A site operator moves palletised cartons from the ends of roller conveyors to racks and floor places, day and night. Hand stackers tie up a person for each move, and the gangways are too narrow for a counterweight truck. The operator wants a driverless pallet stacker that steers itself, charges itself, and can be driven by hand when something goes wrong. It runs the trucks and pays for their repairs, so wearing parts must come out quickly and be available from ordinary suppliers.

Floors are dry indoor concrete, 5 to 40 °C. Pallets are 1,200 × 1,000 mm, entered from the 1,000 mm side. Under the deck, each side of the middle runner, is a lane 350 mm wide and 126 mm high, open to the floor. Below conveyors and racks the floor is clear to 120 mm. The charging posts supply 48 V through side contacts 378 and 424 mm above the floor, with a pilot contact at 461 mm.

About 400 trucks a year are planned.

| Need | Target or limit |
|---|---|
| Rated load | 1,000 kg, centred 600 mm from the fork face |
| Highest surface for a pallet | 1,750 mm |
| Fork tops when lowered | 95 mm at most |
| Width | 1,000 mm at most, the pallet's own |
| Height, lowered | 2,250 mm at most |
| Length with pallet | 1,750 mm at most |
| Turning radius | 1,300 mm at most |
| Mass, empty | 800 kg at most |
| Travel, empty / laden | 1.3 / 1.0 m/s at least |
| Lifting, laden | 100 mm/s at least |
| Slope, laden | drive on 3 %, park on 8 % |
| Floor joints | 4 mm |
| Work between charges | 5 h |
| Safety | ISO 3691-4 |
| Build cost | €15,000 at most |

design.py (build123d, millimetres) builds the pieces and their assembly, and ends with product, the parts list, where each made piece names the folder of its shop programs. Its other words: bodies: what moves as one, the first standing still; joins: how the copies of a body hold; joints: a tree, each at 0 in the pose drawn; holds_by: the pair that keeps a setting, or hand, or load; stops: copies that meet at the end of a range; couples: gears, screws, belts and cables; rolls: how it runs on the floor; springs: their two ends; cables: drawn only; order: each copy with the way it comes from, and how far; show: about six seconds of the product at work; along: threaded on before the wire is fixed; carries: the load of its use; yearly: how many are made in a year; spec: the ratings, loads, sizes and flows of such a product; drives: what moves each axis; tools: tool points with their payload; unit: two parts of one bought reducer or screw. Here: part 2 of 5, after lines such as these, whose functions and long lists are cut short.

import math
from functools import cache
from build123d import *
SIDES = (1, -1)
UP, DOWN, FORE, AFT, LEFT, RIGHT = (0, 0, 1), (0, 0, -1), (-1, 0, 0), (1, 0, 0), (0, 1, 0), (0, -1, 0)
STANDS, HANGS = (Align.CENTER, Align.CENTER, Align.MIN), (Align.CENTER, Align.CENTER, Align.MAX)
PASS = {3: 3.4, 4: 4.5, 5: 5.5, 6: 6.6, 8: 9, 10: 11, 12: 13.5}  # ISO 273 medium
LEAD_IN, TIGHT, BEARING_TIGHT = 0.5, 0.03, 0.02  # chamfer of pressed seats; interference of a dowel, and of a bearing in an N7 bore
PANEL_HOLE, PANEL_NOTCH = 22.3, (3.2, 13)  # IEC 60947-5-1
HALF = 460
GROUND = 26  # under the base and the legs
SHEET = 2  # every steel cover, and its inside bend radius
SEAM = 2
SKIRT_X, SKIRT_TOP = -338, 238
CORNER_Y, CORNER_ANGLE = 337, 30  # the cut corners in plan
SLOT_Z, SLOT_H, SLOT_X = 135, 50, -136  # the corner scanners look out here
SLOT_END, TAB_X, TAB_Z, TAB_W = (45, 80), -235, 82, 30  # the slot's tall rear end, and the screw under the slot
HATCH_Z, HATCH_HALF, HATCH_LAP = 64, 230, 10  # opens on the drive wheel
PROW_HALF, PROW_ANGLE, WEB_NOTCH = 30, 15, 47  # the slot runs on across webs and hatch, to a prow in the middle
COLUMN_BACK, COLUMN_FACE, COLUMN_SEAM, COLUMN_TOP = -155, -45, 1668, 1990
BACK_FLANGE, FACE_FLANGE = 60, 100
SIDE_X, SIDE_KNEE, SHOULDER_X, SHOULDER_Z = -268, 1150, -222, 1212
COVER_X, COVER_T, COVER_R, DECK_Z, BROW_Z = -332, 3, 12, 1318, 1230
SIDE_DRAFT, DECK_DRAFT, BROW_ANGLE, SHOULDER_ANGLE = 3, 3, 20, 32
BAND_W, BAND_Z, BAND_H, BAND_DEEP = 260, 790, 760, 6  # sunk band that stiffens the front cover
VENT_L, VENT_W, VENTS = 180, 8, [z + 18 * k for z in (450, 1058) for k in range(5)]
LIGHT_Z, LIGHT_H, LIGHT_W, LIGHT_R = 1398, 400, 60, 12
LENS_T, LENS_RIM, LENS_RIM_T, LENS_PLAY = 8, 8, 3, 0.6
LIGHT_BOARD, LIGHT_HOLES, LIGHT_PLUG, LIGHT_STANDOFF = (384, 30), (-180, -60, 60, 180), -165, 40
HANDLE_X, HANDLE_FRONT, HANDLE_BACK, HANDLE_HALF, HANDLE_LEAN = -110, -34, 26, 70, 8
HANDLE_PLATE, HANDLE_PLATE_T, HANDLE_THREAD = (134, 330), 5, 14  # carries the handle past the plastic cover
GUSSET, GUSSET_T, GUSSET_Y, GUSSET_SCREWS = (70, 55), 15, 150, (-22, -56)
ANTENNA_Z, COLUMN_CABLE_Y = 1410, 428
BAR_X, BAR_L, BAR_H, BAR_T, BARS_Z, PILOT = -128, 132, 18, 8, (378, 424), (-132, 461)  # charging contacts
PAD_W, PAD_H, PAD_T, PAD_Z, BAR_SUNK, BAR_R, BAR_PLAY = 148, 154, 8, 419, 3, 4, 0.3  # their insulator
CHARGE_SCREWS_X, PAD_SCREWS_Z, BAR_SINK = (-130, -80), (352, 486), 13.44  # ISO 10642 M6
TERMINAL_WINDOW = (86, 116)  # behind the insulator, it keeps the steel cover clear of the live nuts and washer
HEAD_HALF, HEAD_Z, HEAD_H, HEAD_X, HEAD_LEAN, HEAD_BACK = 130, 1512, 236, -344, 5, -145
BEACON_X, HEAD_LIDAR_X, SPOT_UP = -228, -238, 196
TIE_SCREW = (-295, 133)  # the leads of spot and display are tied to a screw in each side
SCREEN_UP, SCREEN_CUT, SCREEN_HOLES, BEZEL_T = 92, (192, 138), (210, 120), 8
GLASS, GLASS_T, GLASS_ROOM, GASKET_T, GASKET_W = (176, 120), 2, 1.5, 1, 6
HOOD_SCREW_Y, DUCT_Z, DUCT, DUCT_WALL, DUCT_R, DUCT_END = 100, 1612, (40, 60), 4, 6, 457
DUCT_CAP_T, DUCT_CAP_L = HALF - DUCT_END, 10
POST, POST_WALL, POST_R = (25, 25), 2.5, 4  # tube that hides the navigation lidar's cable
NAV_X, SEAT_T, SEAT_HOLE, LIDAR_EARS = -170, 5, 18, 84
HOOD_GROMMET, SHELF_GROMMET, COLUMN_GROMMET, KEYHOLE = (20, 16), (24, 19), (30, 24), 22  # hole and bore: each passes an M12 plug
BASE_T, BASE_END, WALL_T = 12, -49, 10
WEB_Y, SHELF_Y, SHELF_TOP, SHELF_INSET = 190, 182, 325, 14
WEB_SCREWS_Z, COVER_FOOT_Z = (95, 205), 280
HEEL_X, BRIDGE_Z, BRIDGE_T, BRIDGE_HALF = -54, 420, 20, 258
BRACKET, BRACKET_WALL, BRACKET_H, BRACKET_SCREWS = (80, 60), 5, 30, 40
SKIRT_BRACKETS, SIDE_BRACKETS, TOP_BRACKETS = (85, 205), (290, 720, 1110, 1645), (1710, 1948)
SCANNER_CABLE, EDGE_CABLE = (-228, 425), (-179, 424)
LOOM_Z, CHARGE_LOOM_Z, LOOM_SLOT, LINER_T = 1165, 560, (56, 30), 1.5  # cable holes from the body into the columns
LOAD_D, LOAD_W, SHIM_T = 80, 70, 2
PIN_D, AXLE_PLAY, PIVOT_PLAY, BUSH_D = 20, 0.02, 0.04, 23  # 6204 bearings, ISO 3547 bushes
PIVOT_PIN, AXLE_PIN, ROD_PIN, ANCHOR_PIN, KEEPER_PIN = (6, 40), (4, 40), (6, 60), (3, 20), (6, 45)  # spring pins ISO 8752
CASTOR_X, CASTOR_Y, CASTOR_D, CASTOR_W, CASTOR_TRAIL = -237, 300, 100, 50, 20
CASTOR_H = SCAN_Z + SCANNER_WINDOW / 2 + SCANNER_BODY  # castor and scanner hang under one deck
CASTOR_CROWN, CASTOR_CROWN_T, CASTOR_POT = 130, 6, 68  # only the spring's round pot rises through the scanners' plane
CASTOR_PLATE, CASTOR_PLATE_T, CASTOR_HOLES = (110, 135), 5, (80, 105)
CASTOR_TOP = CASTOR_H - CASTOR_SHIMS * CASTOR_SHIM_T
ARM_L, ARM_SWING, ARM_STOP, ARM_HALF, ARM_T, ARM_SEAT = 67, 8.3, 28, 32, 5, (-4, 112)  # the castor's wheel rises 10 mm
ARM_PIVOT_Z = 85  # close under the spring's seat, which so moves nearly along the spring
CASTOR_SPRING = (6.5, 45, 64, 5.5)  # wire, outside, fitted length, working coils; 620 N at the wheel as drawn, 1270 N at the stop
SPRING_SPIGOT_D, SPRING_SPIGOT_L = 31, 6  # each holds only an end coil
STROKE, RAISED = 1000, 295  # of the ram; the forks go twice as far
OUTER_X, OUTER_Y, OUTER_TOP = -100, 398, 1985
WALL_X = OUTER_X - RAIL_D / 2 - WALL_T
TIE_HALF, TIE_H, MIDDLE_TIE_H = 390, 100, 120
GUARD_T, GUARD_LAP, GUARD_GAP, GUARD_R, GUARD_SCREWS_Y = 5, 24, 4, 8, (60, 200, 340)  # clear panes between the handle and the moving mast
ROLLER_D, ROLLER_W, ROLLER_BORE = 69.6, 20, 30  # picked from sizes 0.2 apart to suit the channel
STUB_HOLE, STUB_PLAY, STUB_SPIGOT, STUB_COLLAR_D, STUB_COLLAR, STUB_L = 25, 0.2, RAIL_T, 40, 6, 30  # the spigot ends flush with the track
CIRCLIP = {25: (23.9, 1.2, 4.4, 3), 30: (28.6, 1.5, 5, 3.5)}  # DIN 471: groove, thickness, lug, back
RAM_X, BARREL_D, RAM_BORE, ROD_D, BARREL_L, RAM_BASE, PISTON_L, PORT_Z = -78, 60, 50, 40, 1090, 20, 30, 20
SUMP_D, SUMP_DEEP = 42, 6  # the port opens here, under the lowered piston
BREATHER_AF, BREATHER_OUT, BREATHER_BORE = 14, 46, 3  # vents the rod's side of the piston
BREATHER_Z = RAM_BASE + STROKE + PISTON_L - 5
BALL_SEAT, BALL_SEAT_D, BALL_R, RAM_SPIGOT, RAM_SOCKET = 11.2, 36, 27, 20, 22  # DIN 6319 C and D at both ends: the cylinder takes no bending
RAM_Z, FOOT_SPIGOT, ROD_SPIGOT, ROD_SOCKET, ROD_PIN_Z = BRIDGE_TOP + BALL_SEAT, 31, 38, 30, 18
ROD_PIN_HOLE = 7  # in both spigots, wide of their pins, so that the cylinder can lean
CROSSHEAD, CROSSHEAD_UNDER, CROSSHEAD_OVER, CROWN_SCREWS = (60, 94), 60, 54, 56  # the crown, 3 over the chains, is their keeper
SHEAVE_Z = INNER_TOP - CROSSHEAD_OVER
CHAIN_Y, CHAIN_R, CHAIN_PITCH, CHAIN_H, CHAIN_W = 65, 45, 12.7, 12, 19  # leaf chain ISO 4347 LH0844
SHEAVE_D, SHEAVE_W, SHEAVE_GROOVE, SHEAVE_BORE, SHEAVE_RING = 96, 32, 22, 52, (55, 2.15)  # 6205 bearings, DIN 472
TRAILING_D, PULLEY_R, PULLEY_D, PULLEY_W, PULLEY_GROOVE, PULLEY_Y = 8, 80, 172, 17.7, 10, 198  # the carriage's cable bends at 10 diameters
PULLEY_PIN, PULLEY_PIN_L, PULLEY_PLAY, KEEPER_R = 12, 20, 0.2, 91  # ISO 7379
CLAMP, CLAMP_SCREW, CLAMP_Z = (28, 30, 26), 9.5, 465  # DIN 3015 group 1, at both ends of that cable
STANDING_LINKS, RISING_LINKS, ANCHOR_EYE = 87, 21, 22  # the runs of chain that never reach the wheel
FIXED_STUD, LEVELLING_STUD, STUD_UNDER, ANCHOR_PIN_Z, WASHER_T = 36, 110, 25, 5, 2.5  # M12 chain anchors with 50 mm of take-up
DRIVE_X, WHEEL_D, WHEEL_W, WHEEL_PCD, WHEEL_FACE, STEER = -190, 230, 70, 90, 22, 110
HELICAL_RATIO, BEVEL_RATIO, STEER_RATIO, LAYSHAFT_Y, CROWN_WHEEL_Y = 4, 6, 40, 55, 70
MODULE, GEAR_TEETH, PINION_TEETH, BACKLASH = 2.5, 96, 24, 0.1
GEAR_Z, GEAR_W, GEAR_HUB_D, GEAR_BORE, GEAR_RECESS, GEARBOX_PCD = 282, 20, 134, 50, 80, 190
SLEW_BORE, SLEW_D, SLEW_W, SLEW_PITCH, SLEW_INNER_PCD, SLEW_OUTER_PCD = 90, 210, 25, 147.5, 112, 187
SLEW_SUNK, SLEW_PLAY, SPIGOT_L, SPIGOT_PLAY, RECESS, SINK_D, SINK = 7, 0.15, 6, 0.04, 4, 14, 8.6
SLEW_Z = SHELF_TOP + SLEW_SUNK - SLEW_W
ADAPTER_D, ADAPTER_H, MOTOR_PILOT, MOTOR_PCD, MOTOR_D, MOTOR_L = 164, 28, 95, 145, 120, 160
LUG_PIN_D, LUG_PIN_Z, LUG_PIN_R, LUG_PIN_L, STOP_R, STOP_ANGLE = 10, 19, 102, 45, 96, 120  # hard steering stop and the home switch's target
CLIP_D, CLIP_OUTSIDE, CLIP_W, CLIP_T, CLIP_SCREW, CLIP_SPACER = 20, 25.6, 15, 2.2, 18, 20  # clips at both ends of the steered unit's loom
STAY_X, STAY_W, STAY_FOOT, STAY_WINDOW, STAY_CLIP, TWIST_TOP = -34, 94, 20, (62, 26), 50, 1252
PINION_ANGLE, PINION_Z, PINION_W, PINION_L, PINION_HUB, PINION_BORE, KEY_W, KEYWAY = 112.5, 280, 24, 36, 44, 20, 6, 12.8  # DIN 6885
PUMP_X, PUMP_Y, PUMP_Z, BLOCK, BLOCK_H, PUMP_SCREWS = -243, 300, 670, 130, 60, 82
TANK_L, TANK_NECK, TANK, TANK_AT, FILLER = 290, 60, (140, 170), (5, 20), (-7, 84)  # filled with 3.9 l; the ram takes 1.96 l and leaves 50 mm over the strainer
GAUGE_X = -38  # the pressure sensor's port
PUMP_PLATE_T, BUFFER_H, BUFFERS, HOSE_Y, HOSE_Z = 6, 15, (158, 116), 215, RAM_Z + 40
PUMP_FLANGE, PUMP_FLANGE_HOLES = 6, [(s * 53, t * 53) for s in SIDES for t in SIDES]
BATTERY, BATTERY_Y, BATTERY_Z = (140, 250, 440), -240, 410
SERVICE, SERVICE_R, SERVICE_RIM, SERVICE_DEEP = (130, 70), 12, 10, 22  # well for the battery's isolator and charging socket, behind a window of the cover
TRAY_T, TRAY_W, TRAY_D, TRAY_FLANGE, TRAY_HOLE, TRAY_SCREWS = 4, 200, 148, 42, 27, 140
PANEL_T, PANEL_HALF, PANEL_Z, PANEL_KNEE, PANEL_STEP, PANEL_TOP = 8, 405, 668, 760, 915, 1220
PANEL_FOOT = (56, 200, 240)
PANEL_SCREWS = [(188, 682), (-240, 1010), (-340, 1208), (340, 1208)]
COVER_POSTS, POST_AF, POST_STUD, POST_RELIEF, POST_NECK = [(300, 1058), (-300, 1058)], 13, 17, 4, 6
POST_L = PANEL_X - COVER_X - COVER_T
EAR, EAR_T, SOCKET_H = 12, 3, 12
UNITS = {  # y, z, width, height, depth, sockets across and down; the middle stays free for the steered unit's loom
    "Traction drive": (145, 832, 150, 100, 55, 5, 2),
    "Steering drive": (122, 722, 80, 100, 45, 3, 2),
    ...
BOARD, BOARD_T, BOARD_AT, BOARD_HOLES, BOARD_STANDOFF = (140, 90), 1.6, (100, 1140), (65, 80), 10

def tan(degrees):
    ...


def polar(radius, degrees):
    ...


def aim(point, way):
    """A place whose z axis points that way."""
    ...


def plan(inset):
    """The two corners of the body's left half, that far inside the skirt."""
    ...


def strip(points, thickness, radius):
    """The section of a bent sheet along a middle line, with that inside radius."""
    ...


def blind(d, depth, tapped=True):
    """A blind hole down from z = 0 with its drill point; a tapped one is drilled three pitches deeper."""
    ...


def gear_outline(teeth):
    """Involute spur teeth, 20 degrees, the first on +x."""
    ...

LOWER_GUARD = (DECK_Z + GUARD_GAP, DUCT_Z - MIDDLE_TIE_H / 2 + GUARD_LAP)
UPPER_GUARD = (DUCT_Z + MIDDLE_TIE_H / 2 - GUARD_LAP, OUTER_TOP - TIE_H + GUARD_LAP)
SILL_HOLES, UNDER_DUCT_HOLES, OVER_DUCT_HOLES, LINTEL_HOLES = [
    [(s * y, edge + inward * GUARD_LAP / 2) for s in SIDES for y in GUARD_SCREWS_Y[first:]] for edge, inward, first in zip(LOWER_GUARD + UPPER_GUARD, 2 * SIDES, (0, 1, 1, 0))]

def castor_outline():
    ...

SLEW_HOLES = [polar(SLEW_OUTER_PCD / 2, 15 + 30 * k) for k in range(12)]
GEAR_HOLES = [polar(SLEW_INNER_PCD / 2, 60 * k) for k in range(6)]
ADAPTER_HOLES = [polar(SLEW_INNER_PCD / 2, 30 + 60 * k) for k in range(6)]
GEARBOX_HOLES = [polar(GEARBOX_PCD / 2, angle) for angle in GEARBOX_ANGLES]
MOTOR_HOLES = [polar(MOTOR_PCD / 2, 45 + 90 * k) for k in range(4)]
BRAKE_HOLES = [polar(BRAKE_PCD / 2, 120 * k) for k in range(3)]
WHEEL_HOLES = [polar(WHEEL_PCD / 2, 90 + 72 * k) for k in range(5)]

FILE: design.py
def make_ring_gear():
    hub = SLEW_Z - GEAR_Z
    with BuildPart() as gear:
        Cylinder((SLEW_BORE - SPIGOT_PLAY) / 2, hub + SPIGOT_L, align=STANDS)
        chamfer(gear.edges().sort_by(Axis.Z)[-1], LEAD_IN)
        Cylinder(GEAR_HUB_D / 2, hub, align=STANDS)
        extrude(gear_outline(GEAR_TEETH), amount=GEAR_W, dir=UP)
        Hole(GEAR_BORE / 2)
        Hole(GEAR_RECESS / 2, RECESS)
        Cone(GEAR_RECESS / 2 + LEAD_IN, GEAR_RECESS / 2, LEAD_IN, align=STANDS, mode=Mode.SUBTRACT)
        with Locations(*[aim((x, y, 0), DOWN) for x, y in GEAR_HOLES]):
            CounterBoreHole(PASS[8] / 2, SINK_D / 2, SINK)
        with Locations(*GEARBOX_HOLES):
            Hole(8 / 2)
    return gear.part


def make_pinion():
    with BuildPart() as pinion:
        Cylinder(PINION_HUB / 2, PINION_L, align=STANDS)
        chamfer(pinion.edges().sort_by(Axis.Z)[-1], LEAD_IN)
        extrude(gear_outline(PINION_TEETH), amount=PINION_W, dir=UP)
        Hole(PINION_BORE / 2)
        chamfer(pinion.edges().filter_by(GeomType.CIRCLE).group_by(SortBy.RADIUS)[0], LEAD_IN)
        Box(KEYWAY, KEY_W, PINION_L, align=(Align.MIN, Align.CENTER, Align.MIN), mode=Mode.SUBTRACT)
    return pinion.part


def make_motor_adapter():
    for_screw, for_pin = blind(8, 15), blind(LUG_PIN_D - TIGHT, ADAPTER_D / 2 - LUG_PIN_R + LUG_PIN_L + 2, False)
    with BuildPart() as adapter:
        Cylinder((SLEW_BORE - SPIGOT_PLAY) / 2, SPIGOT_L, align=HANGS)
        Cylinder(GEAR_HUB_D / 2, RECESS, align=STANDS)
        with Locations((0, 0, ADAPTER_H)):
            Cylinder(ADAPTER_D / 2, ADAPTER_H - RECESS, align=HANGS)
            Hole(MOTOR_PILOT / 2, RECESS)
        rims = adapter.edges().filter_by(GeomType.CIRCLE).group_by(Axis.Z)
        chamfer(rims[0] + rims[-1], LEAD_IN)
        Hole(GEAR_BORE / 2)
        with Locations(*[(x, y, ADAPTER_H) for x, y in ADAPTER_HOLES]):
            CounterBoreHole(PASS[8] / 2, SINK_D / 2, SINK)
        with Locations(*[(x, y, ADAPTER_H) for x, y in MOTOR_HOLES]):
            add(for_screw, mode=Mode.SUBTRACT)
        with Locations(aim((-ADAPTER_D / 2, 0, LUG_PIN_Z), FORE)):
            add(for_pin, mode=Mode.SUBTRACT)
    return adapter.part


def make_loom_stay():
    """Stands under two of the brake's screws, astride the encoder, and carries the loom's lower clip."""
    mid, top = SHEET / 2, STAY_CLIP + 10
    section = strip([(STAY_X + STAY_FOOT, mid), (STAY_X + mid, mid), (STAY_X + mid, top)], SHEET, SHEET)
    with BuildPart() as stay:
        extrude(Plane.XZ * section, amount=STAY_W / 2, both=True)
        fillet(stay.edges().filter_by(Axis.X).group_by(Axis.Z)[-1], 15)
        Box(STAY_W, *STAY_WINDOW, align=STANDS, mode=Mode.SUBTRACT)
        fillet(stay.edges().filter_by(Axis.X).filter_by_position(Axis.Z, STAY_WINDOW[1], STAY_WINDOW[1]), 4)
        with Locations(*BRAKE_HOLES[1:]):
            Hole(PASS[5] / 2)
        with Locations(aim((0, -CLIP_SCREW, STAY_CLIP), AFT)):
            Hole(PASS[6] / 2)
    return stay.part


# ---------------------------------------------------------------- Carriers of pump, battery and electrics


def make_pump_plate():
    with BuildPart() as plate:
        with BuildSketch(Plane.YZ):
            RectangleRounded(BUFFERS[0] + 26, BUFFERS[1] + 26, 10)
            with GridLocations(*BUFFERS, 2, 2):
                Circle(PASS[6] / 2, mode=Mode.SUBTRACT)
            with GridLocations(PUMP_SCREWS, 0, 2, 1):
                Circle(PASS[10] / 2, mode=Mode.SUBTRACT)
        extrude(amount=PUMP_PLATE_T)
    return plate.part


@cache
def make_battery_tray():
    """One lies under the battery and one, turned over, on top of it."""
    mid = TRAY_T / 2
    section = strip([(-mid, -TRAY_FLANGE), (-mid, -mid), (-TRAY_D - mid, -mid), (-TRAY_D - mid, TRAY_FLANGE)], TRAY_T, TRAY_T)
    with BuildPart() as tray:
        extrude(Plane.XZ * section, amount=TRAY_W / 2, both=True)
        for thread, z in ((8, -TRAY_HOLE), (6, TRAY_HOLE)):
            with Locations(*[aim((0, s * TRAY_SCREWS / 2, z), AFT) for s in SIDES]):
                Hole(PASS[thread] / 2)
    return tray.part


UNIT_HOLES = [(y + s * (width + EAR) / 2, z) for y, z, width, *_ in UNITS.values() for s in SIDES]
BOARD_GRID = [(u * BOARD_HOLES[0], v * BOARD_HOLES[1] / 2) for u in (-1, 0, 1) for v in SIDES]


def make_electrical_panel():
    """Lies flat on the bulkhead, and leads the drives' heat into it."""
    inner, ankle, knee = PANEL_FOOT
    with BuildPart() as panel:
        with BuildSketch(Plane.YZ.shift_origin((0, 0, -PANEL_Z))) as flat:
            Polygon((inner, PANEL_Z), (ankle, PANEL_Z), (ankle, PANEL_KNEE), (knee, PANEL_KNEE), (knee, PANEL_STEP), (PANEL_HALF, PANEL_STEP),
                    (PANEL_HALF, PANEL_TOP), (-PANEL_HALF, PANEL_TOP), (-PANEL_HALF, PANEL_STEP), (inner, PANEL_STEP), align=None)
            fillet(flat.vertices(), 8)
            board = [(BOARD_AT[0] + u, BOARD_AT[1] + v) for u, v in BOARD_GRID]
            for d, holes in ((4, UNIT_HOLES), (3, board), (PASS[6], PANEL_SCREWS), (PASS[8], COVER_POSTS)):
                with Locations(*holes):
                    Circle(d / 2, mode=Mode.SUBTRACT)
        extrude(amount=PANEL_T)
    return panel.part


def make_output_board():
    with BuildPart() as board:
        with BuildSketch():
            Rectangle(*BOARD)
            with Locations(*BOARD_GRID):
                Circle(3.2 / 2, mode=Mode.SUBTRACT)
        extrude(amount=BOARD_T)
    return board.part


@cache
def make_light_board():
    with BuildPart() as board:
        with BuildSketch():
            Rectangle(*LIGHT_BOARD)
            with Locations(*[(x, 0) for x in LIGHT_HOLES]):
                Circle(3.2 / 2, mode=Mode.SUBTRACT)
        extrude(amount=BOARD_T)
    return board.part


@cache
def make_cover_post():
    hole = blind(5, 12)
    with BuildPart() as post:
        Cylinder(8 / 2, POST_STUD, align=HANGS)
        chamfer(post.edges().sort_by(Axis.Z)[0], 2 * LEAD_IN)
        with BuildSketch():
            Circle(POST_AF)
            Circle(POST_NECK / 2, mode=Mode.SUBTRACT)
        extrude(amount=-POST_RELIEF, mode=Mode.SUBTRACT)  # DIN 76 undercut
        with BuildSketch():
            RegularPolygon(POST_AF / 2, 6, major_radius=False)
        extrude(amount=POST_L)
        with Locations((0, 0, POST_L)):
            add(hole, mode=Mode.SUBTRACT)
    return post.part


# ---------------------------------------------------------------- Covers

COVER_RIM, COVER_HALF, COVER_Z = WALL_X - 1, HALF - SHEET - 1, SKIRT_TOP + SEAM
DECK = Pos(COVER_RIM, 0, DECK_Z) * Rot(0, -DECK_DRAFT, 0)
BROW = Pos(COVER_X, 0, BROW_Z) * Rot(0, BROW_ANGLE - 90, 0)
SHOULDERS = [Pos(COVER_RIM, s * COVER_HALF, SHOULDER_Z) * Rot(-s * SHOULDER_ANGLE, -DECK_DRAFT, 0) for s in SIDES]
STOP_BUTTONS = [at * Pos(-48, -s * 85, 0) for at, s in zip(SHOULDERS, SIDES)]
KEY_AT, START_AT = [BROW * Pos(38, s * 255, 0) for s in SIDES]
HANDLE_AT = DECK * Pos(HANDLE_X, 0, 0)
HANDLE_FOOT = HANDLE_AT * Pos(0, 0, GASKET_T)
HANDLE_HOLES = [(u * 16, v * 50) for u in SIDES for v in SIDES]
DECK_SCREWS = [(x, s * GUSSET_Y) for s in SIDES for x in GUSSET_SCREWS]
FRONT_SCREWS = [(s * (WEB_Y + WALL_T / 2), COVER_FOOT_Z) for s in SIDES] + COVER_POSTS
SERVICE_AT = (BATTERY_Y, BATTERY_Z + BATTERY[2] / 2)
FORM_MARGIN = 20  # the formed sheet runs this far past the rim before it is trimmed


@cache
def cover_form(wall):
    """The front cover as a solid, that far inside its skin, before it is trimmed."""
    facets = [Plane((COVER_X, 0, 0), z_dir=FORE), Plane(DECK), Plane(BROW), *map(Plane, SHOULDERS)]
    facets.append(Plane((COVER_X, 0, COVER_Z - FORM_MARGIN), z_dir=(-tan(5), 0, -1)))
    for s in SIDES:
        facets.append(Plane((COVER_RIM, s * COVER_HALF, 0), z_dir=(-tan(SIDE_DRAFT), s, 0)))
        facets.append(Plane((COVER_X, s * CORNER_Y, 0), z_dir=(-1, s * tan(CORNER_ANGLE), 0)))
        facets.append(Plane((SHOULDER_X, s * COVER_HALF, SHOULDER_Z), z_dir=(-5, s * 5, 3)))
    run_out = 18  # slope of the band's flanks
    with BuildPart() as form:
        Box(1000, 1200, 1500, align=STANDS)
        for facet in facets:
            split(bisect_by=facet.offset(-wall), keep=Keep.BOTTOM)
        split(bisect_by=Plane.YZ.offset(COVER_RIM + FORM_MARGIN), keep=Keep.BOTTOM)
        fillet(form.edges() - form.faces().sort_by(Axis.X)[-1].edges(), COVER_R - wall)
        for depth in (-1, BAND_DEEP):
            grown = 2 * (wall * tan(run_out / 2) + (BAND_DEEP - depth) / tan(run_out))
            with BuildSketch(Plane.YZ.offset(COVER_X + wall + depth)):
                with Locations((0, BAND_Z)):
                    RectangleRounded(BAND_W + grown, BAND_H + grown, 30 + grown / 2)
        loft(ruled=True, mode=Mode.SUBTRACT)
    return form.part


def make_front_cover():
    with BuildPart() as cover:
        add(cover_form(0))
        add(cover_form(COVER_T), mode=Mode.SUBTRACT)
        split(bisect_by=Plane.YZ.offset(COVER_RIM), keep=Keep.BOTTOM)
        split(bisect_by=Plane.XY.offset(COVER_Z))
        with BuildSketch(Plane.YZ.offset(COVER_X)):
            with Locations(*[(0, z) for z in VENTS]):
                SlotOverall(VENT_L, VENT_W)
            with Locations(*FRONT_SCREWS):
                Circle(PASS[6] / 2)
            with Locations(SERVICE_AT):
                RectangleRounded(*SERVICE, SERVICE_R)
        extrude(amount=BAND_DEEP + 2 * COVER_T, mode=Mode.SUBTRACT)
        with Locations(*STOP_BUTTONS, KEY_AT, START_AT, HANDLE_AT):
            Hole(PANEL_HOLE / 2, 2 * COVER_T)
        with Locations(HANDLE_AT), Locations(*HANDLE_HOLES):
            Hole(PASS[5] / 2, 2 * COVER_T)
        with Locations(DECK), Locations(*DECK_SCREWS):
            Hole(PASS[12] / 2, 2 * COVER_T)  # these heads bear on the handle's plate
    return cover.part


def make_handle_plate():
    with BuildPart() as plate:
        with BuildSketch():
            RectangleRounded(*HANDLE_PLATE, 8, align=(Align.MAX, Align.CENTER))
            with Locations(*DECK_SCREWS):
                Circle(PASS[6] / 2, mode=Mode.SUBTRACT)
            with Locations((HANDLE_X, 0)):
                Circle(PANEL_HOLE / 2, mode=Mode.SUBTRACT)
                with Locations(*HANDLE_HOLES):
                    Circle(PASS[5] / 2, mode=Mode.SUBTRACT)
        extrude(amount=HANDLE_PLATE_T)
    return plate.part


@cache
def make_deck_gusset():
    """Welded to the bulkhead, under the handle's plate."""
    seat, hole = Pos(-WALL_X, 0, -DECK_Z) * DECK * Pos(0, 0, -COVER_T - HANDLE_PLATE_T), blind(6, 13)
    with BuildPart() as gusset:
        with BuildSketch(Plane.XZ) as flat:
            Rectangle(*GUSSET, align=Align.MAX)
            chamfer(flat.vertices().sort_by_distance((0, 0))[-1], GUSSET_T)
        extrude(amount=GUSSET_T / 2, both=True)
        split(bisect_by=Plane(seat), keep=Keep.BOTTOM)
        with Locations(seat), Locations(*[(x, 0) for x in GUSSET_SCREWS]):
            add(hole, mode=Mode.SUBTRACT)
    return gusset.part


def make_guard(inner, edges, holes):
    """A pane from y = inner to the left column, cut away round the head; z = 0 is the cable duct."""
    with BuildPart() as guard:
        with BuildSketch(Plane.YZ.shift_origin((0, 0, -DUCT_Z))) as flat:
            with Locations((inner, edges[0])):
                Rectangle(TIE_HALF - inner, edges[1] - edges[0], align=Align.MIN)
            with Locations((0, HEAD_Z + HEAD_H / 2)):
                Rectangle(2 * (HEAD_HALF + GUARD_GAP), HEAD_H + 2 * GUARD_GAP, mode=Mode.SUBTRACT)
            fillet(flat.vertices(), GUARD_R)
            with Locations(*[(y, z) for y, z in holes if y > inner]):
                Circle(PASS[6] / 2, mode=Mode.SUBTRACT)  # wide of the M5 screws, for the pane's growth in the warm
        extrude(amount=GUARD_T / 2, both=True)
    return guard.part


@cache
def make_lower_guard():
    return make_guard(SEAM / 2, LOWER_GUARD, SILL_HOLES + UNDER_DUCT_HOLES)


@cache
def make_upper_guard():
    return make_guard(POST[1] / 2 + GUARD_GAP, UPPER_GUARD, OVER_DUCT_HOLES + LINTEL_HOLES)


def column_section():
    """The cover round an outer rail; its outside lies on y = 0."""
    mid = SHEET / 2
    back, face = COLUMN_BACK + mid, COLUMN_FACE - mid
    return strip([(back, -BACK_FLANGE), (back, -mid), (face, -mid), (face, -FACE_FLANGE)], SHEET, SHEET)


@cache
def make_side_cover_left():
    edge = COLUMN_BACK + 3 * SHEET
    with BuildPart() as cover:
        extrude(Plane.XY.offset(COVER_Z) * column_section(), amount=COLUMN_SEAM - COVER_Z, dir=UP)
        with Locations((edge, 0, DECK_Z + 2 * SEAM)):
            Box(100, 2 * FACE_FLANGE, DECK_Z, align=(Align.MAX, Align.CENTER, Align.MAX), mode=Mode.SUBTRACT)
        with BuildSketch(Plane.XZ) as panel:
            Polygon((edge, COVER_Z), (edge, SHOULDER_Z), (SHOULDER_X, SHOULDER_Z), (SIDE_X, SIDE_KNEE), (SIDE_X, COVER_Z), align=None)
            fillet([v for v in panel.vertices() if v.X < edge - 1 and v.Y > COVER_Z + 1], 20)
        extrude(amount=SHEET)
        with BuildSketch(Plane.XZ):
            with Locations((OUTER_X, LIGHT_Z)):
                RectangleRounded(LIGHT_W + 2 * LENS_PLAY, LIGHT_H + 2 * LENS_PLAY, LIGHT_R + LENS_PLAY)
            with Locations(*[(OUTER_X, z) for z in SIDE_BRACKETS]), GridLocations(BRACKET_SCREWS, 0, 2, 1):
                Circle(PASS[5] / 2)
        extrude(amount=SHEET, mode=Mode.SUBTRACT)
        for d, z in ((PANEL_HOLE, ANTENNA_Z), (COLUMN_GROMMET[0], DUCT_Z)):
            with Locations(aim((COLUMN_BACK, COLUMN_CABLE_Y - HALF, z), FORE)):
                Hole(d / 2, SHEET)
        with Locations((COLUMN_BACK, COLUMN_CABLE_Y - HALF, DUCT_Z)):
            Box(2 * SHEET, BACK_FLANGE, KEYHOLE, align=(Align.CENTER, Align.MAX, Align.CENTER), mode=Mode.SUBTRACT)  # the cover comes off, and the loom stays
    return cover.part


def make_side_cover_right():
    with BuildPart() as cover:
        mirror(make_side_cover_left(), Plane.XZ)
        with BuildSketch(Plane.XZ):
            with Locations((sum(CHARGE_SCREWS_X) / 2, PAD_Z)):
                RectangleRounded(*TERMINAL_WINDOW, 6)  # the charging contacts' terminals pass here
            with Locations(*[(x, z) for x in CHARGE_SCREWS_X for z in PAD_SCREWS_Z]):
                Circle(5.4 / 2)  # M4 clinch nuts
        extrude(amount=-SHEET, mode=Mode.SUBTRACT)
    return cover.part


@cache
def make_column_cover():
    with BuildPart() as cover:
        extrude(column_section(), amount=(COLUMN_TOP - SHEET - COLUMN_SEAM - SEAM) / 2, both=True)
        with Locations(Plane.XZ.shift_origin((OUTER_X, 0, 0))), GridLocations(BRACKET_SCREWS, TOP_BRACKETS[1] - TOP_BRACKETS[0], 2, 2):
            Hole(PASS[5] / 2, SHEET)
    return cover.part


@cache
def make_column_cap():
    with BuildPart() as cap:
        with BuildSketch():
            RectangleRounded(COLUMN_FACE - COLUMN_BACK, FACE_FLANGE, 2 * SHEET)
        extrude(amount=SHEET)
    return cap.part


BUMPER_SCREW_Z = 48
BUMPER_FIXINGS = [((SKIRT_X, y, BUMPER_SCREW_Z), AFT) for y in (60, 280)] + [((x, HALF, BUMPER_SCREW_Z), RIGHT) for x in (-210, -100)]


@cache
def make_skirt_left():
    front, side = plan(SHEET / 2)
    face = COLUMN_FACE - SHEET / 2
    section = strip([(front[0], SEAM / 2), front, side, (face, side[1]), (face, HALF - FACE_FLANGE)], SHEET, SHEET)
    with BuildPart() as skirt:
        extrude(Plane.XY.offset(GROUND) * section, amount=SKIRT_TOP - GROUND, dir=UP)
        with Locations((SLOT_X, 0, SLOT_Z)):
            for length, height in ((HALF, SLOT_H), SLOT_END):
                Box(length, 2 * HALF, height, align=(Align.MAX, Align.MIN, Align.CENTER), mode=Mode.SUBTRACT)
        with Locations((SKIRT_X, 0, HATCH_Z + HATCH_LAP)):
            Box(HALF, 2 * (WEB_Y - HATCH_LAP), SKIRT_TOP, align=STANDS, mode=Mode.SUBTRACT)
        with Locations(*[aim((OUTER_X + s * BRACKET_SCREWS / 2, HALF, z), LEFT) for z in SKIRT_BRACKETS for s in SIDES], aim((TAB_X, HALF, TAB_Z), LEFT),
                       *[aim((SKIRT_X, WEB_Y + WALL_T / 2, z), FORE) for z in WEB_SCREWS_Z], *[aim(*fixing) for fixing in BUMPER_FIXINGS]):
            Hole(PASS[5] / 2, SHEET)
        with Locations(aim((EDGE_CABLE[0], HALF, BUMPER_SCREW_Z), LEFT)):
            Hole(5, SHEET)
    return skirt.part


def make_skirt_right():
    with BuildPart() as skirt:
        mirror(make_skirt_left(), Plane.XZ)
    return skirt.part


def make_wheel_hatch():
    """Two tongues, folded back out of the scanners' sight, close the slot in front of the drive wheel."""
    mid, root, tip = SHEET / 2, PROW_HALF - 2 * SHEET, WEB_Y + WALL_T
    back = mid + (tip - PROW_HALF) * tan(PROW_ANGLE)
    prow = strip([(back, -tip), (mid, -PROW_HALF), (mid, PROW_HALF), (back, tip)], SHEET, SHEET)
    with BuildPart() as hatch:
        with BuildSketch(Plane.YZ):
            with Locations((0, HATCH_Z)):
                RectangleRounded(2 * HATCH_HALF, SKIRT_TOP - HATCH_Z, 8, align=(Align.CENTER, Align.MIN))
            with Locations(*[(s * (WEB_Y + WALL_T / 2), z) for s in SIDES for z in WEB_SCREWS_Z]):
                Circle(PASS[5] / 2, mode=Mode.SUBTRACT)
            with Locations((0, SLOT_Z)), PolarLocations(root, 2):
                Rectangle(HATCH_HALF, SLOT_H, align=(Align.MIN, Align.CENTER), mode=Mode.SUBTRACT)
                with GridLocations(0, SLOT_H - SHEET, 1, 2):
                    Circle(mid, mode=Mode.SUBTRACT)  # round ends of the bends' reliefs
        extrude(amount=SHEET)
        extrude(Plane.XY.offset(SLOT_Z) * prow, amount=SLOT_H / 2 - SHEET, both=True)
    return hatch.part


HEAD_FACE = Plane((HEAD_X, 0, 0), x_dir=RIGHT, z_dir=(-1, 0, tan(HEAD_LEAN)))  # from the head's lower edge


def make_head_hood():
    mid = SHEET / 2
    foot = HEAD_X + mid / math.cos(math.radians(HEAD_LEAN))
    section = strip([(HEAD_BACK, mid), *[(foot + z * tan(HEAD_LEAN), z) for z in (mid, HEAD_H - mid)], (HEAD_BACK, HEAD_H - mid)], SHEET, 2 * SHEET)
    with BuildPart() as hood:
        extrude(Plane.XZ * section, amount=HEAD_HALF - SHEET, both=True)
        with BuildSketch(HEAD_FACE):
            with Locations((0, SCREEN_UP)):
                RectangleRounded(*SCREEN_CUT, 2)
                with GridLocations(*SCREEN_HOLES, 2, 2):
                    Circle(PASS[4] / 2)
            with Locations((0, SPOT_UP)):
                Circle(PANEL_HOLE / 2)
                Rectangle(*PANEL_NOTCH, align=(Align.CENTER, Align.MIN))
        extrude(amount=SHEET + 1, both=True, mode=Mode.SUBTRACT)
        with Locations(*[(WALL_X + WALL_T / 2, s * HOOD_SCREW_Y) for s in SIDES]):
            Hole(PASS[4] / 2)
        with Locations((BEACON_X, 0, HEAD_H), (HEAD_LIDAR_X, 0, 0)):
            Hole(PANEL_HOLE / 2, SHEET)
        with BuildSketch(Plane.XY.offset(HEAD_H)):
            with Locations((HEAD_BACK, 0)):
                SlotCenterToCenter(2 * (HEAD_BACK - NAV_X), HOOD_GROMMET[0])  # open to the rear: the grommet stays on the lidar's lead, under the post
                RegularPolygon(HOOD_GROMMET[0] / 2 + SHEET, 4)  # lead-in
        extrude(amount=-SHEET, mode=Mode.SUBTRACT)
        with Locations(*[(HEAD_LIDAR_X, s * LIDAR_EARS / 2) for s in SIDES]):
            Hole(5.4 / 2, SHEET)  # M4 clinch nuts
    return hood.part


@cache
def make_head_side():
    with BuildPart() as side:
        with BuildSketch(Plane.XZ) as flat:
            Polygon((WALL_X, 0), (WALL_X, HEAD_H), (HEAD_X + HEAD_H * tan(HEAD_LEAN), HEAD_H), (HEAD_X, 0), align=None)
            fillet(flat.vertices().sort_by(Axis.X)[:2], 3 * SHEET)
            with Locations((WALL_X, DUCT_Z - HEAD_Z)):
                RectangleRounded(2 * DUCT[0] - DUCT_WALL, DUCT[1] - DUCT_WALL, DUCT_WALL, mode=Mode.SUBTRACT)  # open to the rear: it slides past the duct's leads
            fillet(flat.vertices().group_by(Axis.X)[-1].sort_by(Axis.Y)[1:3], DUCT_WALL)
            with Locations(TIE_SCREW):
                Circle(PASS[6] / 2, mode=Mode.SUBTRACT)
        extrude(amount=SHEET / 2, both=True)
    return side.part


@cache
def make_light_lens():
    with BuildPart() as lens:
        with BuildSketch():
            RectangleRounded(LIGHT_H + 2 * LENS_RIM, LIGHT_W + 2 * LENS_RIM, LIGHT_R + LENS_RIM)
        extrude(amount=LENS_RIM_T)
        with BuildSketch():
            RectangleRounded(LIGHT_H, LIGHT_W, LIGHT_R)
        extrude(amount=LENS_T)
    return lens.part


BAR_HOLES = [(x - BAR_X, z - PAD_Z) for z in BARS_Z for x in CHARGE_SCREWS_X]
PAD_HOLES = [(x - BAR_X, z - PAD_Z) for z in PAD_SCREWS_Z for x in CHARGE_SCREWS_X]
PILOT_HOLE = (PILOT[0] - BAR_X, PILOT[1] - PAD_Z)

def make_charging_pad():
    with BuildPart() as pad:
        with BuildSketch():
            RectangleRounded(PAD_W, PAD_H, 10)
            for d, holes in ((PASS[6], BAR_HOLES), (PASS[4], PAD_HOLES), (PASS[8], [PILOT_HOLE])):
                with Locations(*holes):
                    Circle(d / 2, mode=Mode.SUBTRACT)
        extrude(amount=PAD_T)
        with BuildSketch(Plane.XY.offset(PAD_T)):
            with Locations(*[(0, z - PAD_Z) for z in BARS_Z]):
                RectangleRounded(BAR_L + 2 * BAR_PLAY, BAR_H + 2 * BAR_PLAY, BAR_R + BAR_PLAY)
        extrude(amount=-BAR_SUNK, mode=Mode.SUBTRACT)
    return pad.part


@cache
def make_charging_bar():
    with BuildPart() as bar:
        with BuildSketch():
            RectangleRounded(BAR_L, BAR_H, BAR_R)
        extrude(amount=BAR_T)
        with Locations(*[(x - BAR_X, 0, BAR_T) for x in CHARGE_SCREWS_X]):
            CounterSinkHole(PASS[6] / 2, BAR_SINK / 2, counter_sink_angle=90)
    return bar.part


# ---------------------------------------------------------------- Standard parts

CAP_HEAD = {3: (5.5, 2.5), 4: (7, 3), 5: (8.5, 4), 6: (10, 5), 8: (13, 6), 10: (16, 8)}  # ISO 4762: head, key
BUTTON_HEAD = {4: (7.6, 2.2, 2.5), 5: (9.5, 2.75, 3), 6: (10.5, 3.3, 4), 8: (14, 4.4, 5)}  # ISO 7380: head, height, key
NUT = {6: (10, 5.2), 8: (13, 6.8), 12: (18, 10.8)}  # ISO 4032: across flats, height
BEARING = {6204: (20, 47, 14), 6205: (25, 52, 15)}


@cache
def make_cap_screw(d, length):
    head, key = CAP_HEAD[d]
    with BuildPart() as screw:
        Cylinder(d / 2, length, align=HANGS)
        Cylinder(head / 2, d, align=STANDS)
        ends = screw.edges().filter_by(GeomType.CIRCLE).sort_by(Axis.Z)
        chamfer([ends[0], ends[-1]], min(d / 10, 0.6))
        with BuildSketch(Plane.XY.offset(d)):
            RegularPolygon(key / 2, 6, major_radius=False)
        extrude(amount=-0.55 * d, mode=Mode.SUBTRACT)
    return screw.part


@cache
def make_button_screw(d, length):
    head, height, key = BUTTON_HEAD[d]
    with BuildPart() as screw:
        with BuildSketch(Plane.XZ):
            with BuildLine():
                side = Polyline((0.4 * d, height), (0, height), (0, -length), (0.4 * d, -length), (d / 2, d / 10 - length), (d / 2, 0), (head / 2, 0), (head / 2, 0.15 * height))
                ThreePointArc(side @ 1, (0.4 * head, 0.6 * height), side @ 0)
            make_face()
        revolve(axis=Axis.Z)
        with BuildSketch(Plane.XY.offset(height)):
            RegularPolygon(key / 2, 6, major_radius=False)
        extrude(amount=-0.6 * height, mode=Mode.SUBTRACT)
    return screw.part


@cache
def make_countersunk_screw(d, length):
    with BuildPart() as screw:
        Cylinder(d / 2, length, align=HANGS)
        Cone(d / 2, 1.12 * d, 0.62 * d, align=HANGS)
        with BuildSketch():
            RegularPolygon(d / 3, 6, major_radius=False)
        extrude(amount=-0.44 * d, mode=Mode.SUBTRACT)
    return screw.part


@cache
def make_set_screw(d, length):
    with BuildPart() as screw:
        Cylinder(d / 2, length, align=HANGS)
        chamfer(screw.edges().sort_by(Axis.Z)[0], 0.6)
        with BuildSketch():
            RegularPolygon(d / 4, 6, major_radius=False)
        extrude(amount=-d, mode=Mode.SUBTRACT)
    return screw.part


@cache
def make_nut(d, flats, height):
    with BuildPart() as nut:
        with BuildSketch():
            RegularPolygon(flats / 2, 6, major_radius=False)
            Circle(d / 2, mode=Mode.SUBTRACT)
        extrude(amount=height)
    return nut.part


@cache
def make_ring(bore, outside, height):
    """A washer, shim, bush or bearing ring."""
    with BuildPart() as ring:
        Cylinder(outside / 2, height, align=STANDS)
        Hole(bore / 2)
    return ring.part


def make_inner_ring(number):
    bore, _, width = BEARING[number]
    return make_ring(bore, bore + 8.6, width)


def make_outer_ring(number):
    bore, outside, width = BEARING[number]
    return make_ring(bore + 9, outside, width)


@cache
def make_clinch_nut():
    with BuildPart() as nut:
        Cylinder(7.9 / 2, 2, align=STANDS)
        Cylinder(5.4 / 2, 0.9, align=HANGS)
        Hole(4 / 2)
    return nut.part


@cache
def make_standoff(length):
    with BuildPart() as standoff:
        with BuildSketch():
            RegularPolygon(5.5 / 2, 6, major_radius=False, rotation=30)
        extrude(amount=length)
        Cylinder(3 / 2, 6, align=HANGS)
        chamfer(standoff.edges().group_by(Axis.Z)[0], 0.3)
        with Locations((0, 0, length)):
            Hole(3 / 2, 6)
    return standoff.part


@cache
def make_circlip(d):
    groove, thickness, lug, back = CIRCLIP[d]
    with BuildPart() as ring:
        with BuildSketch():
            with Locations((0, 0.2 * back)):
                Circle(groove / 2 + 0.8 * back)
            Rectangle(12, d, align=(Align.CENTER, Align.MAX))
            Circle(groove / 2 + lug, mode=Mode.INTERSECT)
            Circle(groove / 2, mode=Mode.SUBTRACT)
            Rectangle(4.2, d, align=(Align.CENTER, Align.MAX), mode=Mode.SUBTRACT)
            with Locations(*[(s * 4.1, -groove / 2 - lug + 2.6) for s in SIDES]):
                Circle(1, mode=Mode.SUBTRACT)
        extrude(amount=thickness)
    return ring.part


@cache
def make_bore_circlip():
    with BuildPart() as ring:
        with BuildSketch():
            Circle(SHEAVE_RING[0] / 2)
            with Locations((0, -1)):
                Circle(SHEAVE_RING[0] / 2 - 3.8, mode=Mode.SUBTRACT)
            with Locations(*[polar(24, s * 16 - 90) for s in SIDES]):
                Circle(3.2)
                Circle(1.25, mode=Mode.SUBTRACT)
            Rectangle(7.6, SHEAVE_BORE, align=(Align.CENTER, Align.MAX), mode=Mode.SUBTRACT)
        extrude(amount=SHIM_T)
    return ring.part


@cache
def make_key(width, length):
    """DIN 6885 A, along x, its floor on z = 0."""
    with BuildPart() as key:
        with BuildSketch():
            SlotOverall(length, width)
        extrude(amount=width)
    return key.part


def make_dowel():
    with BuildPart() as pin:
        Cylinder(LUG_PIN_D / 2, LUG_PIN_L, align=STANDS)
        chamfer(pin.edges().filter_by(GeomType.CIRCLE), LEAD_IN)
    return pin.part


@cache
def make_spring_pin(d, length):
    """ISO 8752 as driven in, its middle on z = 0."""
    with BuildPart() as pin:
        Cylinder(d / 2, length)
        chamfer(pin.edges().filter_by(GeomType.CIRCLE), d / 10)
        Hole(0.3 * d)
        Box(0.12 * d, d, length, align=(Align.CENTER, Align.MAX, Align.CENTER), mode=Mode.SUBTRACT)
    return pin.part


def make_shoulder_screw():
    with BuildPart() as screw:
        Cylinder(10 / 2, 16, align=HANGS)
        Cylinder((PULLEY_PIN - AXLE_PLAY) / 2, PULLEY_PIN_L, align=STANDS)
        with Locations((0, 0, PULLEY_PIN_L)):
            Cylinder(18 / 2, 8, align=STANDS)
        ends = screw.edges().filter_by(GeomType.CIRCLE).sort_by(Axis.Z)
        chamfer([ends[0], ends[-1]], 0.6)
        with BuildSketch(Plane.XY.offset(PULLEY_PIN_L + 8)):
            RegularPolygon(6 / 2, 6, major_radius=False)
        extrude(amount=-4.9, mode=Mode.SUBTRACT)
    return screw.part


@cache
def make_spring(wire, outside, length, coils):
    """A compression spring as fitted, its ends ground flat."""
    radius, pitch = (outside - wire) / 2, (length - wire / 2) / (coils + 2)
    with BuildPart() as spring:  # its closed end coils at the same pitch
        with BuildLine():
            helix = Helix(pitch, length - wire / 2, radius, center=(0, 0, wire / 4))
        with BuildSketch(Plane(helix @ 0, z_dir=helix % 0)):
            Circle(wire / 2)
        sweep(is_frenet=True)
        Box(2 * outside, 2 * outside, length, align=STANDS, mode=Mode.INTERSECT)
    return spring.part


BALL_THICK = 6.3  # of the spherical washer
BALL_CENTRE = BALL_SEAT - BALL_THICK + math.sqrt(BALL_R ** 2 - 10.5 ** 2)


@cache
def make_conical_seat():
    apex = BALL_CENTRE - BALL_R / math.sin(math.radians(60))
    with BuildPart() as seat:
        Cylinder(BALL_SEAT_D / 2, 7.5, align=STANDS)
        Hole(23.2 / 2)
        with Locations((0, 0, apex)):
            Cone(0, BALL_R, BALL_R / tan(60), align=STANDS, mode=Mode.SUBTRACT)
    return seat.part


@cache
def make_spherical_washer():
    """z = 0 is the underside of its seat."""
    with BuildPart() as washer:
        Cylinder(BALL_SEAT_D / 2, BALL_SEAT, align=STANDS)
        with Locations((0, 0, BALL_CENTRE)):
            Sphere(BALL_R, mode=Mode.INTERSECT)
        Hole(21 / 2)
    return washer.part


@cache
def make_loom_clip():
    with BuildPart() as clip:  # band and rubber lining as one
        with BuildSketch():
            Rectangle(CLIP_SCREW, CLIP_W, align=(Align.MIN, Align.CENTER))
            with Locations((CLIP_SCREW, 0)):
                Circle(CLIP_W / 2)
                Circle(6.4 / 2, mode=Mode.SUBTRACT)
        extrude(amount=CLIP_T)
        with Locations(aim((0, 0, CLIP_OUTSIDE / 2), LEFT)):
            Cylinder(CLIP_OUTSIDE / 2, CLIP_W)
            Hole(CLIP_D / 2)
    return clip.part


@cache
def make_buffer():
    with BuildPart() as buffer:
        Cylinder(10, BUFFER_H, align=STANDS)
        Cylinder(6 / 2, 8, align=HANGS)
        with Locations((0, 0, BUFFER_H)):
            Hole(6 / 2, 8)
    return buffer.part


@cache
def make_grommet(hole, bore, wall=SHEET):
    with BuildPart() as grommet:
        with Locations((0, 0, 1), (0, 0, -wall - 1)):
            Cylinder(hole - bore / 2, 2)
        fillet(grommet.edges().filter_by(GeomType.CIRCLE), 0.8)
        Cylinder(hole / 2, wall, align=HANGS)
        Hole(bore / 2)
    return grommet.part


@cache
def make_slot_grommet():
    with BuildPart() as grommet:
        for grown, top, height, mode in ((2, 2, 2, Mode.ADD), (0, 0, WALL_T, Mode.ADD), (2, -WALL_T, 2, Mode.ADD), (-LINER_T, 2, WALL_T + 4, Mode.SUBTRACT)):
            with BuildSketch(Plane.XY.offset(top)):
                SlotOverall(*[size + 2 * grown for size in LOOM_SLOT], rotation=90)
            extrude(amount=-height, mode=mode)
    return grommet.part


@cache
def make_duct_grommet():
    """Pushed in from the column's side, until its barb springs out inside the duct."""
    (hole, bore), lip, barb = [d / 2 for d in COLUMN_GROMMET], 3, 0.6
    with BuildPart() as grommet:
        with BuildSketch(Plane.XZ):
            Polygon((bore, SHEET), (hole + lip, SHEET), (hole + lip, 0), (hole, 0), (hole, -DUCT_WALL), (hole + barb, -DUCT_WALL),
                    (hole - barb, -DUCT_WALL - lip), (bore, -DUCT_WALL - lip), align=None)
        revolve(axis=Axis.Z)
    return grommet.part


@cache
def make_duct_cap():
    inside = [size - 2 * DUCT_WALL for size in DUCT]
    with BuildPart() as cap:  # without its ribs
        with BuildSketch():
            RectangleRounded(*DUCT, DUCT_R)
        extrude(amount=-DUCT_CAP_T)
        fillet(cap.edges().group_by(Axis.Z)[0], 2)
        with BuildSketch():
            RectangleRounded(*inside, DUCT_R - DUCT_WALL)
            Rectangle(*[size - 4 for size in inside], mode=Mode.SUBTRACT)
        extrude(amount=DUCT_CAP_L)
    return cap.part


@cache
def make_cable_clamp():
    with BuildPart() as clamp:  # its two halves as one
        with Locations((CLAMP_SCREW / 2, 0)):
            Box(*CLAMP)
        fillet(clamp.edges().filter_by(Axis.Z), 5)
        with Locations(Plane.XZ):
            Hole(TRAILING_D / 2)
        with Locations((CLAMP_SCREW, 0)):
            Hole(PASS[6] / 2)
    return clamp.part


# ---------------------------------------------------------------- Bought units: wheels and lift


@cache
def make_load_wheel():
    _, seat, width = BEARING[6204]
    with BuildPart() as wheel:
        Cylinder(LOAD_D / 2, LOAD_W)
        fillet(wheel.edges().filter_by(GeomType.CIRCLE), 3)
        Hole(seat / 2 - 3)
        with Locations((0, 0, LOAD_W / 2), (0, 0, -LOAD_W / 2)):
            Hole((seat - BEARING_TIGHT) / 2, width)
    return wheel.part


CASTOR_AXLE, CASTOR_PIVOT = (-CASTOR_TRAIL, CASTOR_D / 2), (ARM_L - CASTOR_TRAIL, ARM_PIVOT_Z)  # x and z; z = 0 is the floor
CASTOR_HEAD = ARM_SEAT[1] + CASTOR_SPRING[2]


@cache
def make_castor_plate():
    with BuildPart() as plate:
        extrude(Plane.XY.offset(CASTOR_TOP) * castor_outline(), amount=-CASTOR_PLATE_T)
        with Locations((0, 0, CASTOR_TOP)):
            Cylinder(40, 8, align=HANGS)
            Cylinder(20, 16, align=HANGS)
        with Locations((0, 0, CASTOR_TOP - 12)):
            Cylinder(30, 4, align=HANGS)  # the swivel's race
    return plate.part


@cache
def make_castor_fork():
    """Swivel head, spring pot and a low fork, with the arm's pivot and the slot that ends its swing."""
    (x, z), inside, nose, under = CASTOR_PIVOT, ARM_HALF + 0.2, -CASTOR_POT / 2 - ARM_T, CASTOR_CROWN - CASTOR_CROWN_T
    with BuildPart() as fork:
        with BuildSketch(Plane.XZ) as cheek:
            Polygon((x - 16, z - 14), (x + 17, z - 14), (x + 17, CASTOR_CROWN), (nose, CASTOR_CROWN), (nose, under - ARM_T), (x - 16, z + 30), align=None)
            fillet(cheek.vertices().group_by(Axis.Y)[0], 12)
            with Locations(CASTOR_PIVOT):
                SlotArc(Edge.make_circle(ARM_STOP, start_angle=90 - ARM_SWING, end_angle=90), 10.04, mode=Mode.SUBTRACT)
        extrude(amount=inside + ARM_T, both=True)
        Box(CASTOR_H, 2 * inside, under, align=STANDS, mode=Mode.SUBTRACT)
        with Locations((0, 0, CASTOR_TOP - 8.1)):
            Cylinder(42, 14, align=HANGS)
        with Locations((0, 0, under)):
            Cylinder(CASTOR_POT / 2, CASTOR_TOP - under - 20, align=STANDS)
            Cylinder(CASTOR_POT / 2 - ARM_T, CASTOR_HEAD - under, align=STANDS, mode=Mode.SUBTRACT)
        with Locations((0, 0, CASTOR_TOP - 14)):
            Cylinder(30.1, 4.2, mode=Mode.SUBTRACT)
            Cylinder(20.1, 14, align=STANDS, mode=Mode.SUBTRACT)
        with Locations(aim((x, 0, z), LEFT)):
            Cylinder(7, 2 * (inside + ARM_T + 3))
        with Locations((ARM_SEAT[0], 0, CASTOR_HEAD)):
            Cylinder(SPRING_SPIGOT_D / 2, SPRING_SPIGOT_L, align=HANGS)
    return fork.part


@cache
def make_castor_arm():
    """Carries the wheel and the spring's lower seat."""
    (x, z), (axle_x, axle_z), (seat_x, seat_z), seat = CASTOR_PIVOT, CASTOR_AXLE, ARM_SEAT, CASTOR_SPRING[1] / 2
    with BuildPart() as arm:
        with BuildSketch(Plane.XZ) as cheek:
            Polygon((axle_x - 15, axle_z - 14), (axle_x + 15, axle_z - 14), (x + 14, z - 14), (x + 10, z + ARM_STOP + 8),
                    (seat_x + seat, seat_z), (seat_x - seat, seat_z), align=None)
            fillet(cheek.vertices().group_by(Axis.Y)[0], 12)
            with Locations(CASTOR_PIVOT):
                Circle(7.05, mode=Mode.SUBTRACT)
        extrude(amount=ARM_HALF, both=True)
        Box(CASTOR_H, 2 * (ARM_HALF - ARM_T), seat_z - 7, align=STANDS, mode=Mode.SUBTRACT)
        with Locations(aim((axle_x, 0, axle_z), LEFT)):
            Cylinder(6, 2 * ARM_HALF + 8)
        with Locations(aim((x, 0, z + ARM_STOP), LEFT)):
            Cylinder(5, 2 * (ARM_HALF + ARM_T + 1))
        with Locations((seat_x, 0, seat_z)):
            Cylinder(SPRING_SPIGOT_D / 2, SPRING_SPIGOT_L, align=STANDS)
    return arm.part


@cache
def make_castor_wheel():
    with BuildPart() as wheel:
        Cylinder(CASTOR_D / 2, CASTOR_W)
        fillet(wheel.edges().filter_by(GeomType.CIRCLE), 5)
        with Locations((0, 0, CASTOR_W / 2), (0, 0, -CASTOR_W / 2)):
            Hole(34, 12)
        Cylinder(16, 2 * (ARM_HALF - ARM_T) - 0.4)
        Hole(6.05)
    return wheel.part


@cache
def make_roller_tyre():
    with BuildPart() as tyre:
        Cylinder(ROLLER_D / 2, ROLLER_W, align=STANDS)
        fillet(tyre.edges().filter_by(GeomType.CIRCLE), 3)
        Hole(STUB_COLLAR_D / 2 + 2.1)
    return tyre.part


def make_cylinder_barrel():
    with BuildPart() as barrel:
        Cylinder(BARREL_D / 2, BARREL_L, align=STANDS)
        Cylinder(RAM_SPIGOT / 2, FOOT_SPIGOT, align=HANGS)
        with Locations((0, 0, BARREL_L)):
            Cylinder(BARREL_D / 2 + 3, 36, align=HANGS)  # gland with rod seal and wiper
        ends = barrel.edges().filter_by(GeomType.CIRCLE).sort_by(Axis.Z)
        chamfer([ends[0], ends[-1]], 2)
        with Locations(aim((0, 0, -BALL_SEAT - BRIDGE_T / 2), AFT)):
            Hole(ROD_PIN_HOLE / 2)
        with BuildSketch(Plane((0, 0, PORT_Z), z_dir=LEFT)):
            RegularPolygon(12, 6, major_radius=False)  # G3/8 port with the hose-burst valve
        extrude(amount=80)
        with Locations(aim((0, 80, PORT_Z), LEFT)):
            Hole(4, 80)
        with BuildSketch(Plane((0, 0, BREATHER_Z), x_dir=AFT, z_dir=LEFT)):
            RegularPolygon(BREATHER_AF / 2, 6, major_radius=False)  # G1/8 port and its sintered breather as one
        extrude(amount=BREATHER_OUT)
        with Locations(aim((0, BREATHER_OUT, BREATHER_Z), LEFT)):
            Hole(BREATHER_BORE / 2, BREATHER_OUT)
        with Locations((0, 0, RAM_BASE)):
            Cylinder(SUMP_D / 2, SUMP_DEEP, align=HANGS, mode=Mode.SUBTRACT)
            Cylinder(RAM_BORE / 2, STROKE + PISTON_L, align=STANDS, mode=Mode.SUBTRACT)
            Cylinder(ROD_D / 2 + 0.05, BARREL_L, align=STANDS, mode=Mode.SUBTRACT)
    return barrel.part


ROD_L = SHEAVE_Z - CROSSHEAD_UNDER - BALL_SEAT - RAM_Z - RAM_BASE


def make_cylinder_rod():
    with BuildPart() as rod:
        Cylinder(RAM_SPIGOT / 2, ROD_L + ROD_SPIGOT, align=STANDS)
        chamfer(rod.edges().sort_by(Axis.Z)[-1], 1.5)
        Cylinder(ROD_D / 2, ROD_L, align=STANDS)
        Cylinder(RAM_BORE / 2 - 0.05, PISTON_L, align=STANDS)
        with Locations(aim((0, 0, ROD_L + BALL_SEAT + ROD_PIN_Z), AFT)):
            Hole(ROD_PIN_HOLE / 2)
    return rod.part


@cache
def make_chain_anchor(length, pinned=False):
    """M12 stud under z = 0 and a clevis above it."""
    with BuildPart() as anchor:
        Cylinder(12 / 2, length, align=HANGS)
        chamfer(anchor.edges().sort_by(Axis.Z)[0], 1)
        Box(16, CHAIN_W, ANCHOR_EYE + 6, align=STANDS)
        with Locations((0, 0, ANCHOR_EYE)):
            Box(20, CHAIN_W / 2, CHAIN_H + 2, mode=Mode.SUBTRACT)
        with Locations(aim((0, 0, ANCHOR_EYE), LEFT)):
            Hole(5.1 / 2)
        if pinned:
            with Locations(aim((0, 0, ANCHOR_PIN_Z - length), AFT)):
                Hole(ANCHOR_PIN[0] / 2)
    return anchor.part


@cache
def make_chain(links):
    """A straight run up from its anchor pin."""
    inner = CHAIN_W / 4  # plates that lie together are drawn as one, and the links as rigid
    with BuildPart() as chain:
        for first, planes, thickness in ((0, [0], inner - 0.1), (1, [-1.5 * inner, 1.5 * inner], inner / 2)):
            with BuildSketch(*[Plane.XZ.offset(y) for y in planes]):
                with Locations(*[(0, (k + 0.5) * CHAIN_PITCH) for k in range(first, links, 2)]):
                    SlotCenterToCenter(CHAIN_PITCH, CHAIN_H, rotation=90)
            extrude(amount=thickness, both=True)
        with Locations(*[aim((0, 0, k * CHAIN_PITCH), LEFT) for k in range(links + 1)]):
            Cylinder(5.1 / 2, CHAIN_W + 2)
    return chain.part


def make_valve_block():
    """Gear pump, check, relief and seat valves in one manifold; the outlet elbow points down."""
    with BuildPart() as block:
        Box(BLOCK, BLOCK, BLOCK_H)
        chamfer(block.edges().filter_by(Axis.Z), 10)
        with Locations((0, HOSE_Y - PUMP_Y + 5, 0)):
            Box(24, 34, 24)
        with Locations((0, HOSE_Y - PUMP_Y, 0)):
            Cylinder(11, 45, align=HANGS)
        with Locations(*[aim((BLOCK / 2, s * PUMP_SCREWS / 2, 0), AFT) for s in SIDES]):
            Hole(10 / 2, 22)
        with Locations(aim((25, BLOCK / 2, 0), LEFT)):
            Cylinder(18, 34, align=STANDS)  # coil of the proportional lowering valve
        with Locations(aim((GAUGE_X, -BLOCK / 2, 0), RIGHT)):
            Hole(14 / 2, 14)  # ISO 6149 port on the cylinder's side of the valves
        with Locations((0, 0, -BLOCK_H / 2)):
            Box(56, 64, 62, align=HANGS)  # gear pump
            Cylinder(7, TANK_L - 42, align=HANGS)  # suction pipe
        with Locations((0, 0, 42 - BLOCK_H / 2 - TANK_L)):
            Cylinder(30, 24, align=HANGS)  # strainer
        with Locations(*[(x, y, s * BLOCK_H / 2) for x, y in PUMP_FLANGE_HOLES for s in SIDES]):
            Hole(6 / 2, 14)
    return block.part


def pump_flange():
    with BuildSketch() as flange:
        RectangleRounded(BLOCK - 2, BLOCK - 2, 14)
        with Locations(*PUMP_FLANGE_HOLES):
            Circle(PASS[6] / 2, mode=Mode.SUBTRACT)
    return flange.sketch


def make_pump_motor():
    with BuildPart() as motor:
        Cylinder(57, 180, align=STANDS)
        fillet(motor.edges().sort_by(Axis.Z)[-1], 8)
        with Locations((0, 0, 8), (0, 0, 145)):
            Cylinder(59, 16)
        with Locations((-30, 20, 180), (-30, -20, 180)):
            Cylinder(7, 14, align=STANDS)
        extrude(pump_flange(), amount=PUMP_FLANGE)
    return motor.part


def tank_form(wall):
    """The tank as a solid, that far inside its skin; one corner is cut to clear the cover."""
    with BuildPart() as form:
        with BuildSketch(Plane.XY.offset(-TANK_NECK - wall)) as flat:
            with Locations(TANK_AT):
                Rectangle(*[size - 2 * wall for size in TANK])
            chamfer(flat.vertices().group_by(Axis.X)[0].sort_by(Axis.Y)[-1], 42 - 2 * wall * (1 - math.sqrt(0.5)))
            fillet(flat.vertices(), 18 - wall)
        extrude(amount=TANK_NECK + 2 * wall - TANK_L)
        fillet(form.edges().group_by(Axis.Z)[0], 12 - wall)
        Cylinder(63 - wall, TANK_NECK + wall, align=HANGS)
    return form.part


def make_oil_tank():
    with BuildPart() as tank:
        add(tank_form(0))
        with Locations((*FILLER, -TANK_NECK)):
            Cylinder(15, 22, align=STANDS)  # filler neck and its breather cap as one, 40 over the oil
        extrude(pump_flange(), amount=-PUMP_FLANGE)
        add(tank_form(3), mode=Mode.SUBTRACT)
        with Locations((*FILLER, -TANK_NECK)):
            Cylinder(12, 36, mode=Mode.SUBTRACT)
            Cylinder(1.5, 22, align=STANDS, mode=Mode.SUBTRACT)
    return tank.part


def make_pressure_sensor():
    with BuildPart() as sensor:
        Cylinder(14 / 2, 11, align=HANGS)
        Cylinder(10, 45, align=STANDS)
        with BuildSketch():
            RegularPolygon(22 / 2, 6, major_radius=False)
        extrude(amount=10)
    return sensor.part


# ---------------------------------------------------------------- Bought units: traction and steering


def make_slewing_outer():
    with BuildPart() as ring:
        Cylinder(SLEW_D / 2, SLEW_W, align=STANDS)
        chamfer(ring.edges().filter_by(GeomType.CIRCLE), 2 * LEAD_IN)
        Hole(SLEW_PITCH / 2 + 0.1)
        with Locations((0, 0, SLEW_W / 2)):
            Cylinder(SLEW_PITCH / 2 + 5.1, 10.1, mode=Mode.SUBTRACT)
        with Locations(*[aim((x, y, 0), DOWN) for x, y in SLEW_HOLES]):
            CounterBoreHole(PASS[8] / 2, SINK_D / 2, SINK)
    return ring.part


def make_slewing_inner():
    with BuildPart() as ring:
        Cylinder(SLEW_PITCH / 2, SLEW_W, align=STANDS)
        with Locations((0, 0, SLEW_W / 2)):
            Cylinder(SLEW_PITCH / 2 + 5, 10)  # the row of crossed rollers
        Hole(SLEW_BORE / 2)
        chamfer(ring.edges().filter_by(GeomType.CIRCLE).group_by(SortBy.RADIUS)[0], 2 * LEAD_IN)
        with Locations(*GEAR_HOLES, *ADAPTER_HOLES):
            Hole(8 / 2)
    return ring.part


def make_drive_tyre():
    with BuildPart() as tyre:
        Cylinder(WHEEL_D / 2, WHEEL_W)
        fillet(tyre.edges().filter_by(GeomType.CIRCLE), 6)
        Hole(WHEEL_D / 2 - 25)
    return tyre.part


def make_drive_rim():
    with BuildPart() as rim:
        Cylinder(WHEEL_D / 2 - 25, WHEEL_W)
        Hole(WHEEL_D / 2 - 35)
        with Locations((0, 0, WHEEL_FACE)):
            Cylinder(WHEEL_D / 2 - 30, 12, align=HANGS)
        Hole(30)
        with Locations(*WHEEL_HOLES):
            Hole(PASS[10] / 2)
    return rim.part


def make_gearbox_hub():
    with BuildPart() as hub:
        with Locations((0, 0, WHEEL_FACE)):
            Cylinder(29.98, 10, align=HANGS)
            chamfer(hub.edges().sort_by(Axis.Z)[0], 1)
            Cylinder(58, 16, align=STANDS)
            Cylinder(22.5, 68, align=STANDS)
        with Locations((0, 0, CROWN_WHEEL_Y)):
            Cone(48, 38, 14)  # crown wheel
        with Locations(*[(x, y, WHEEL_FACE) for x, y in WHEEL_HOLES]):
            Hole(10 / 2, 16)
    return hub.part


GEARBOX_H = GEAR_Z - WHEEL_D / 2
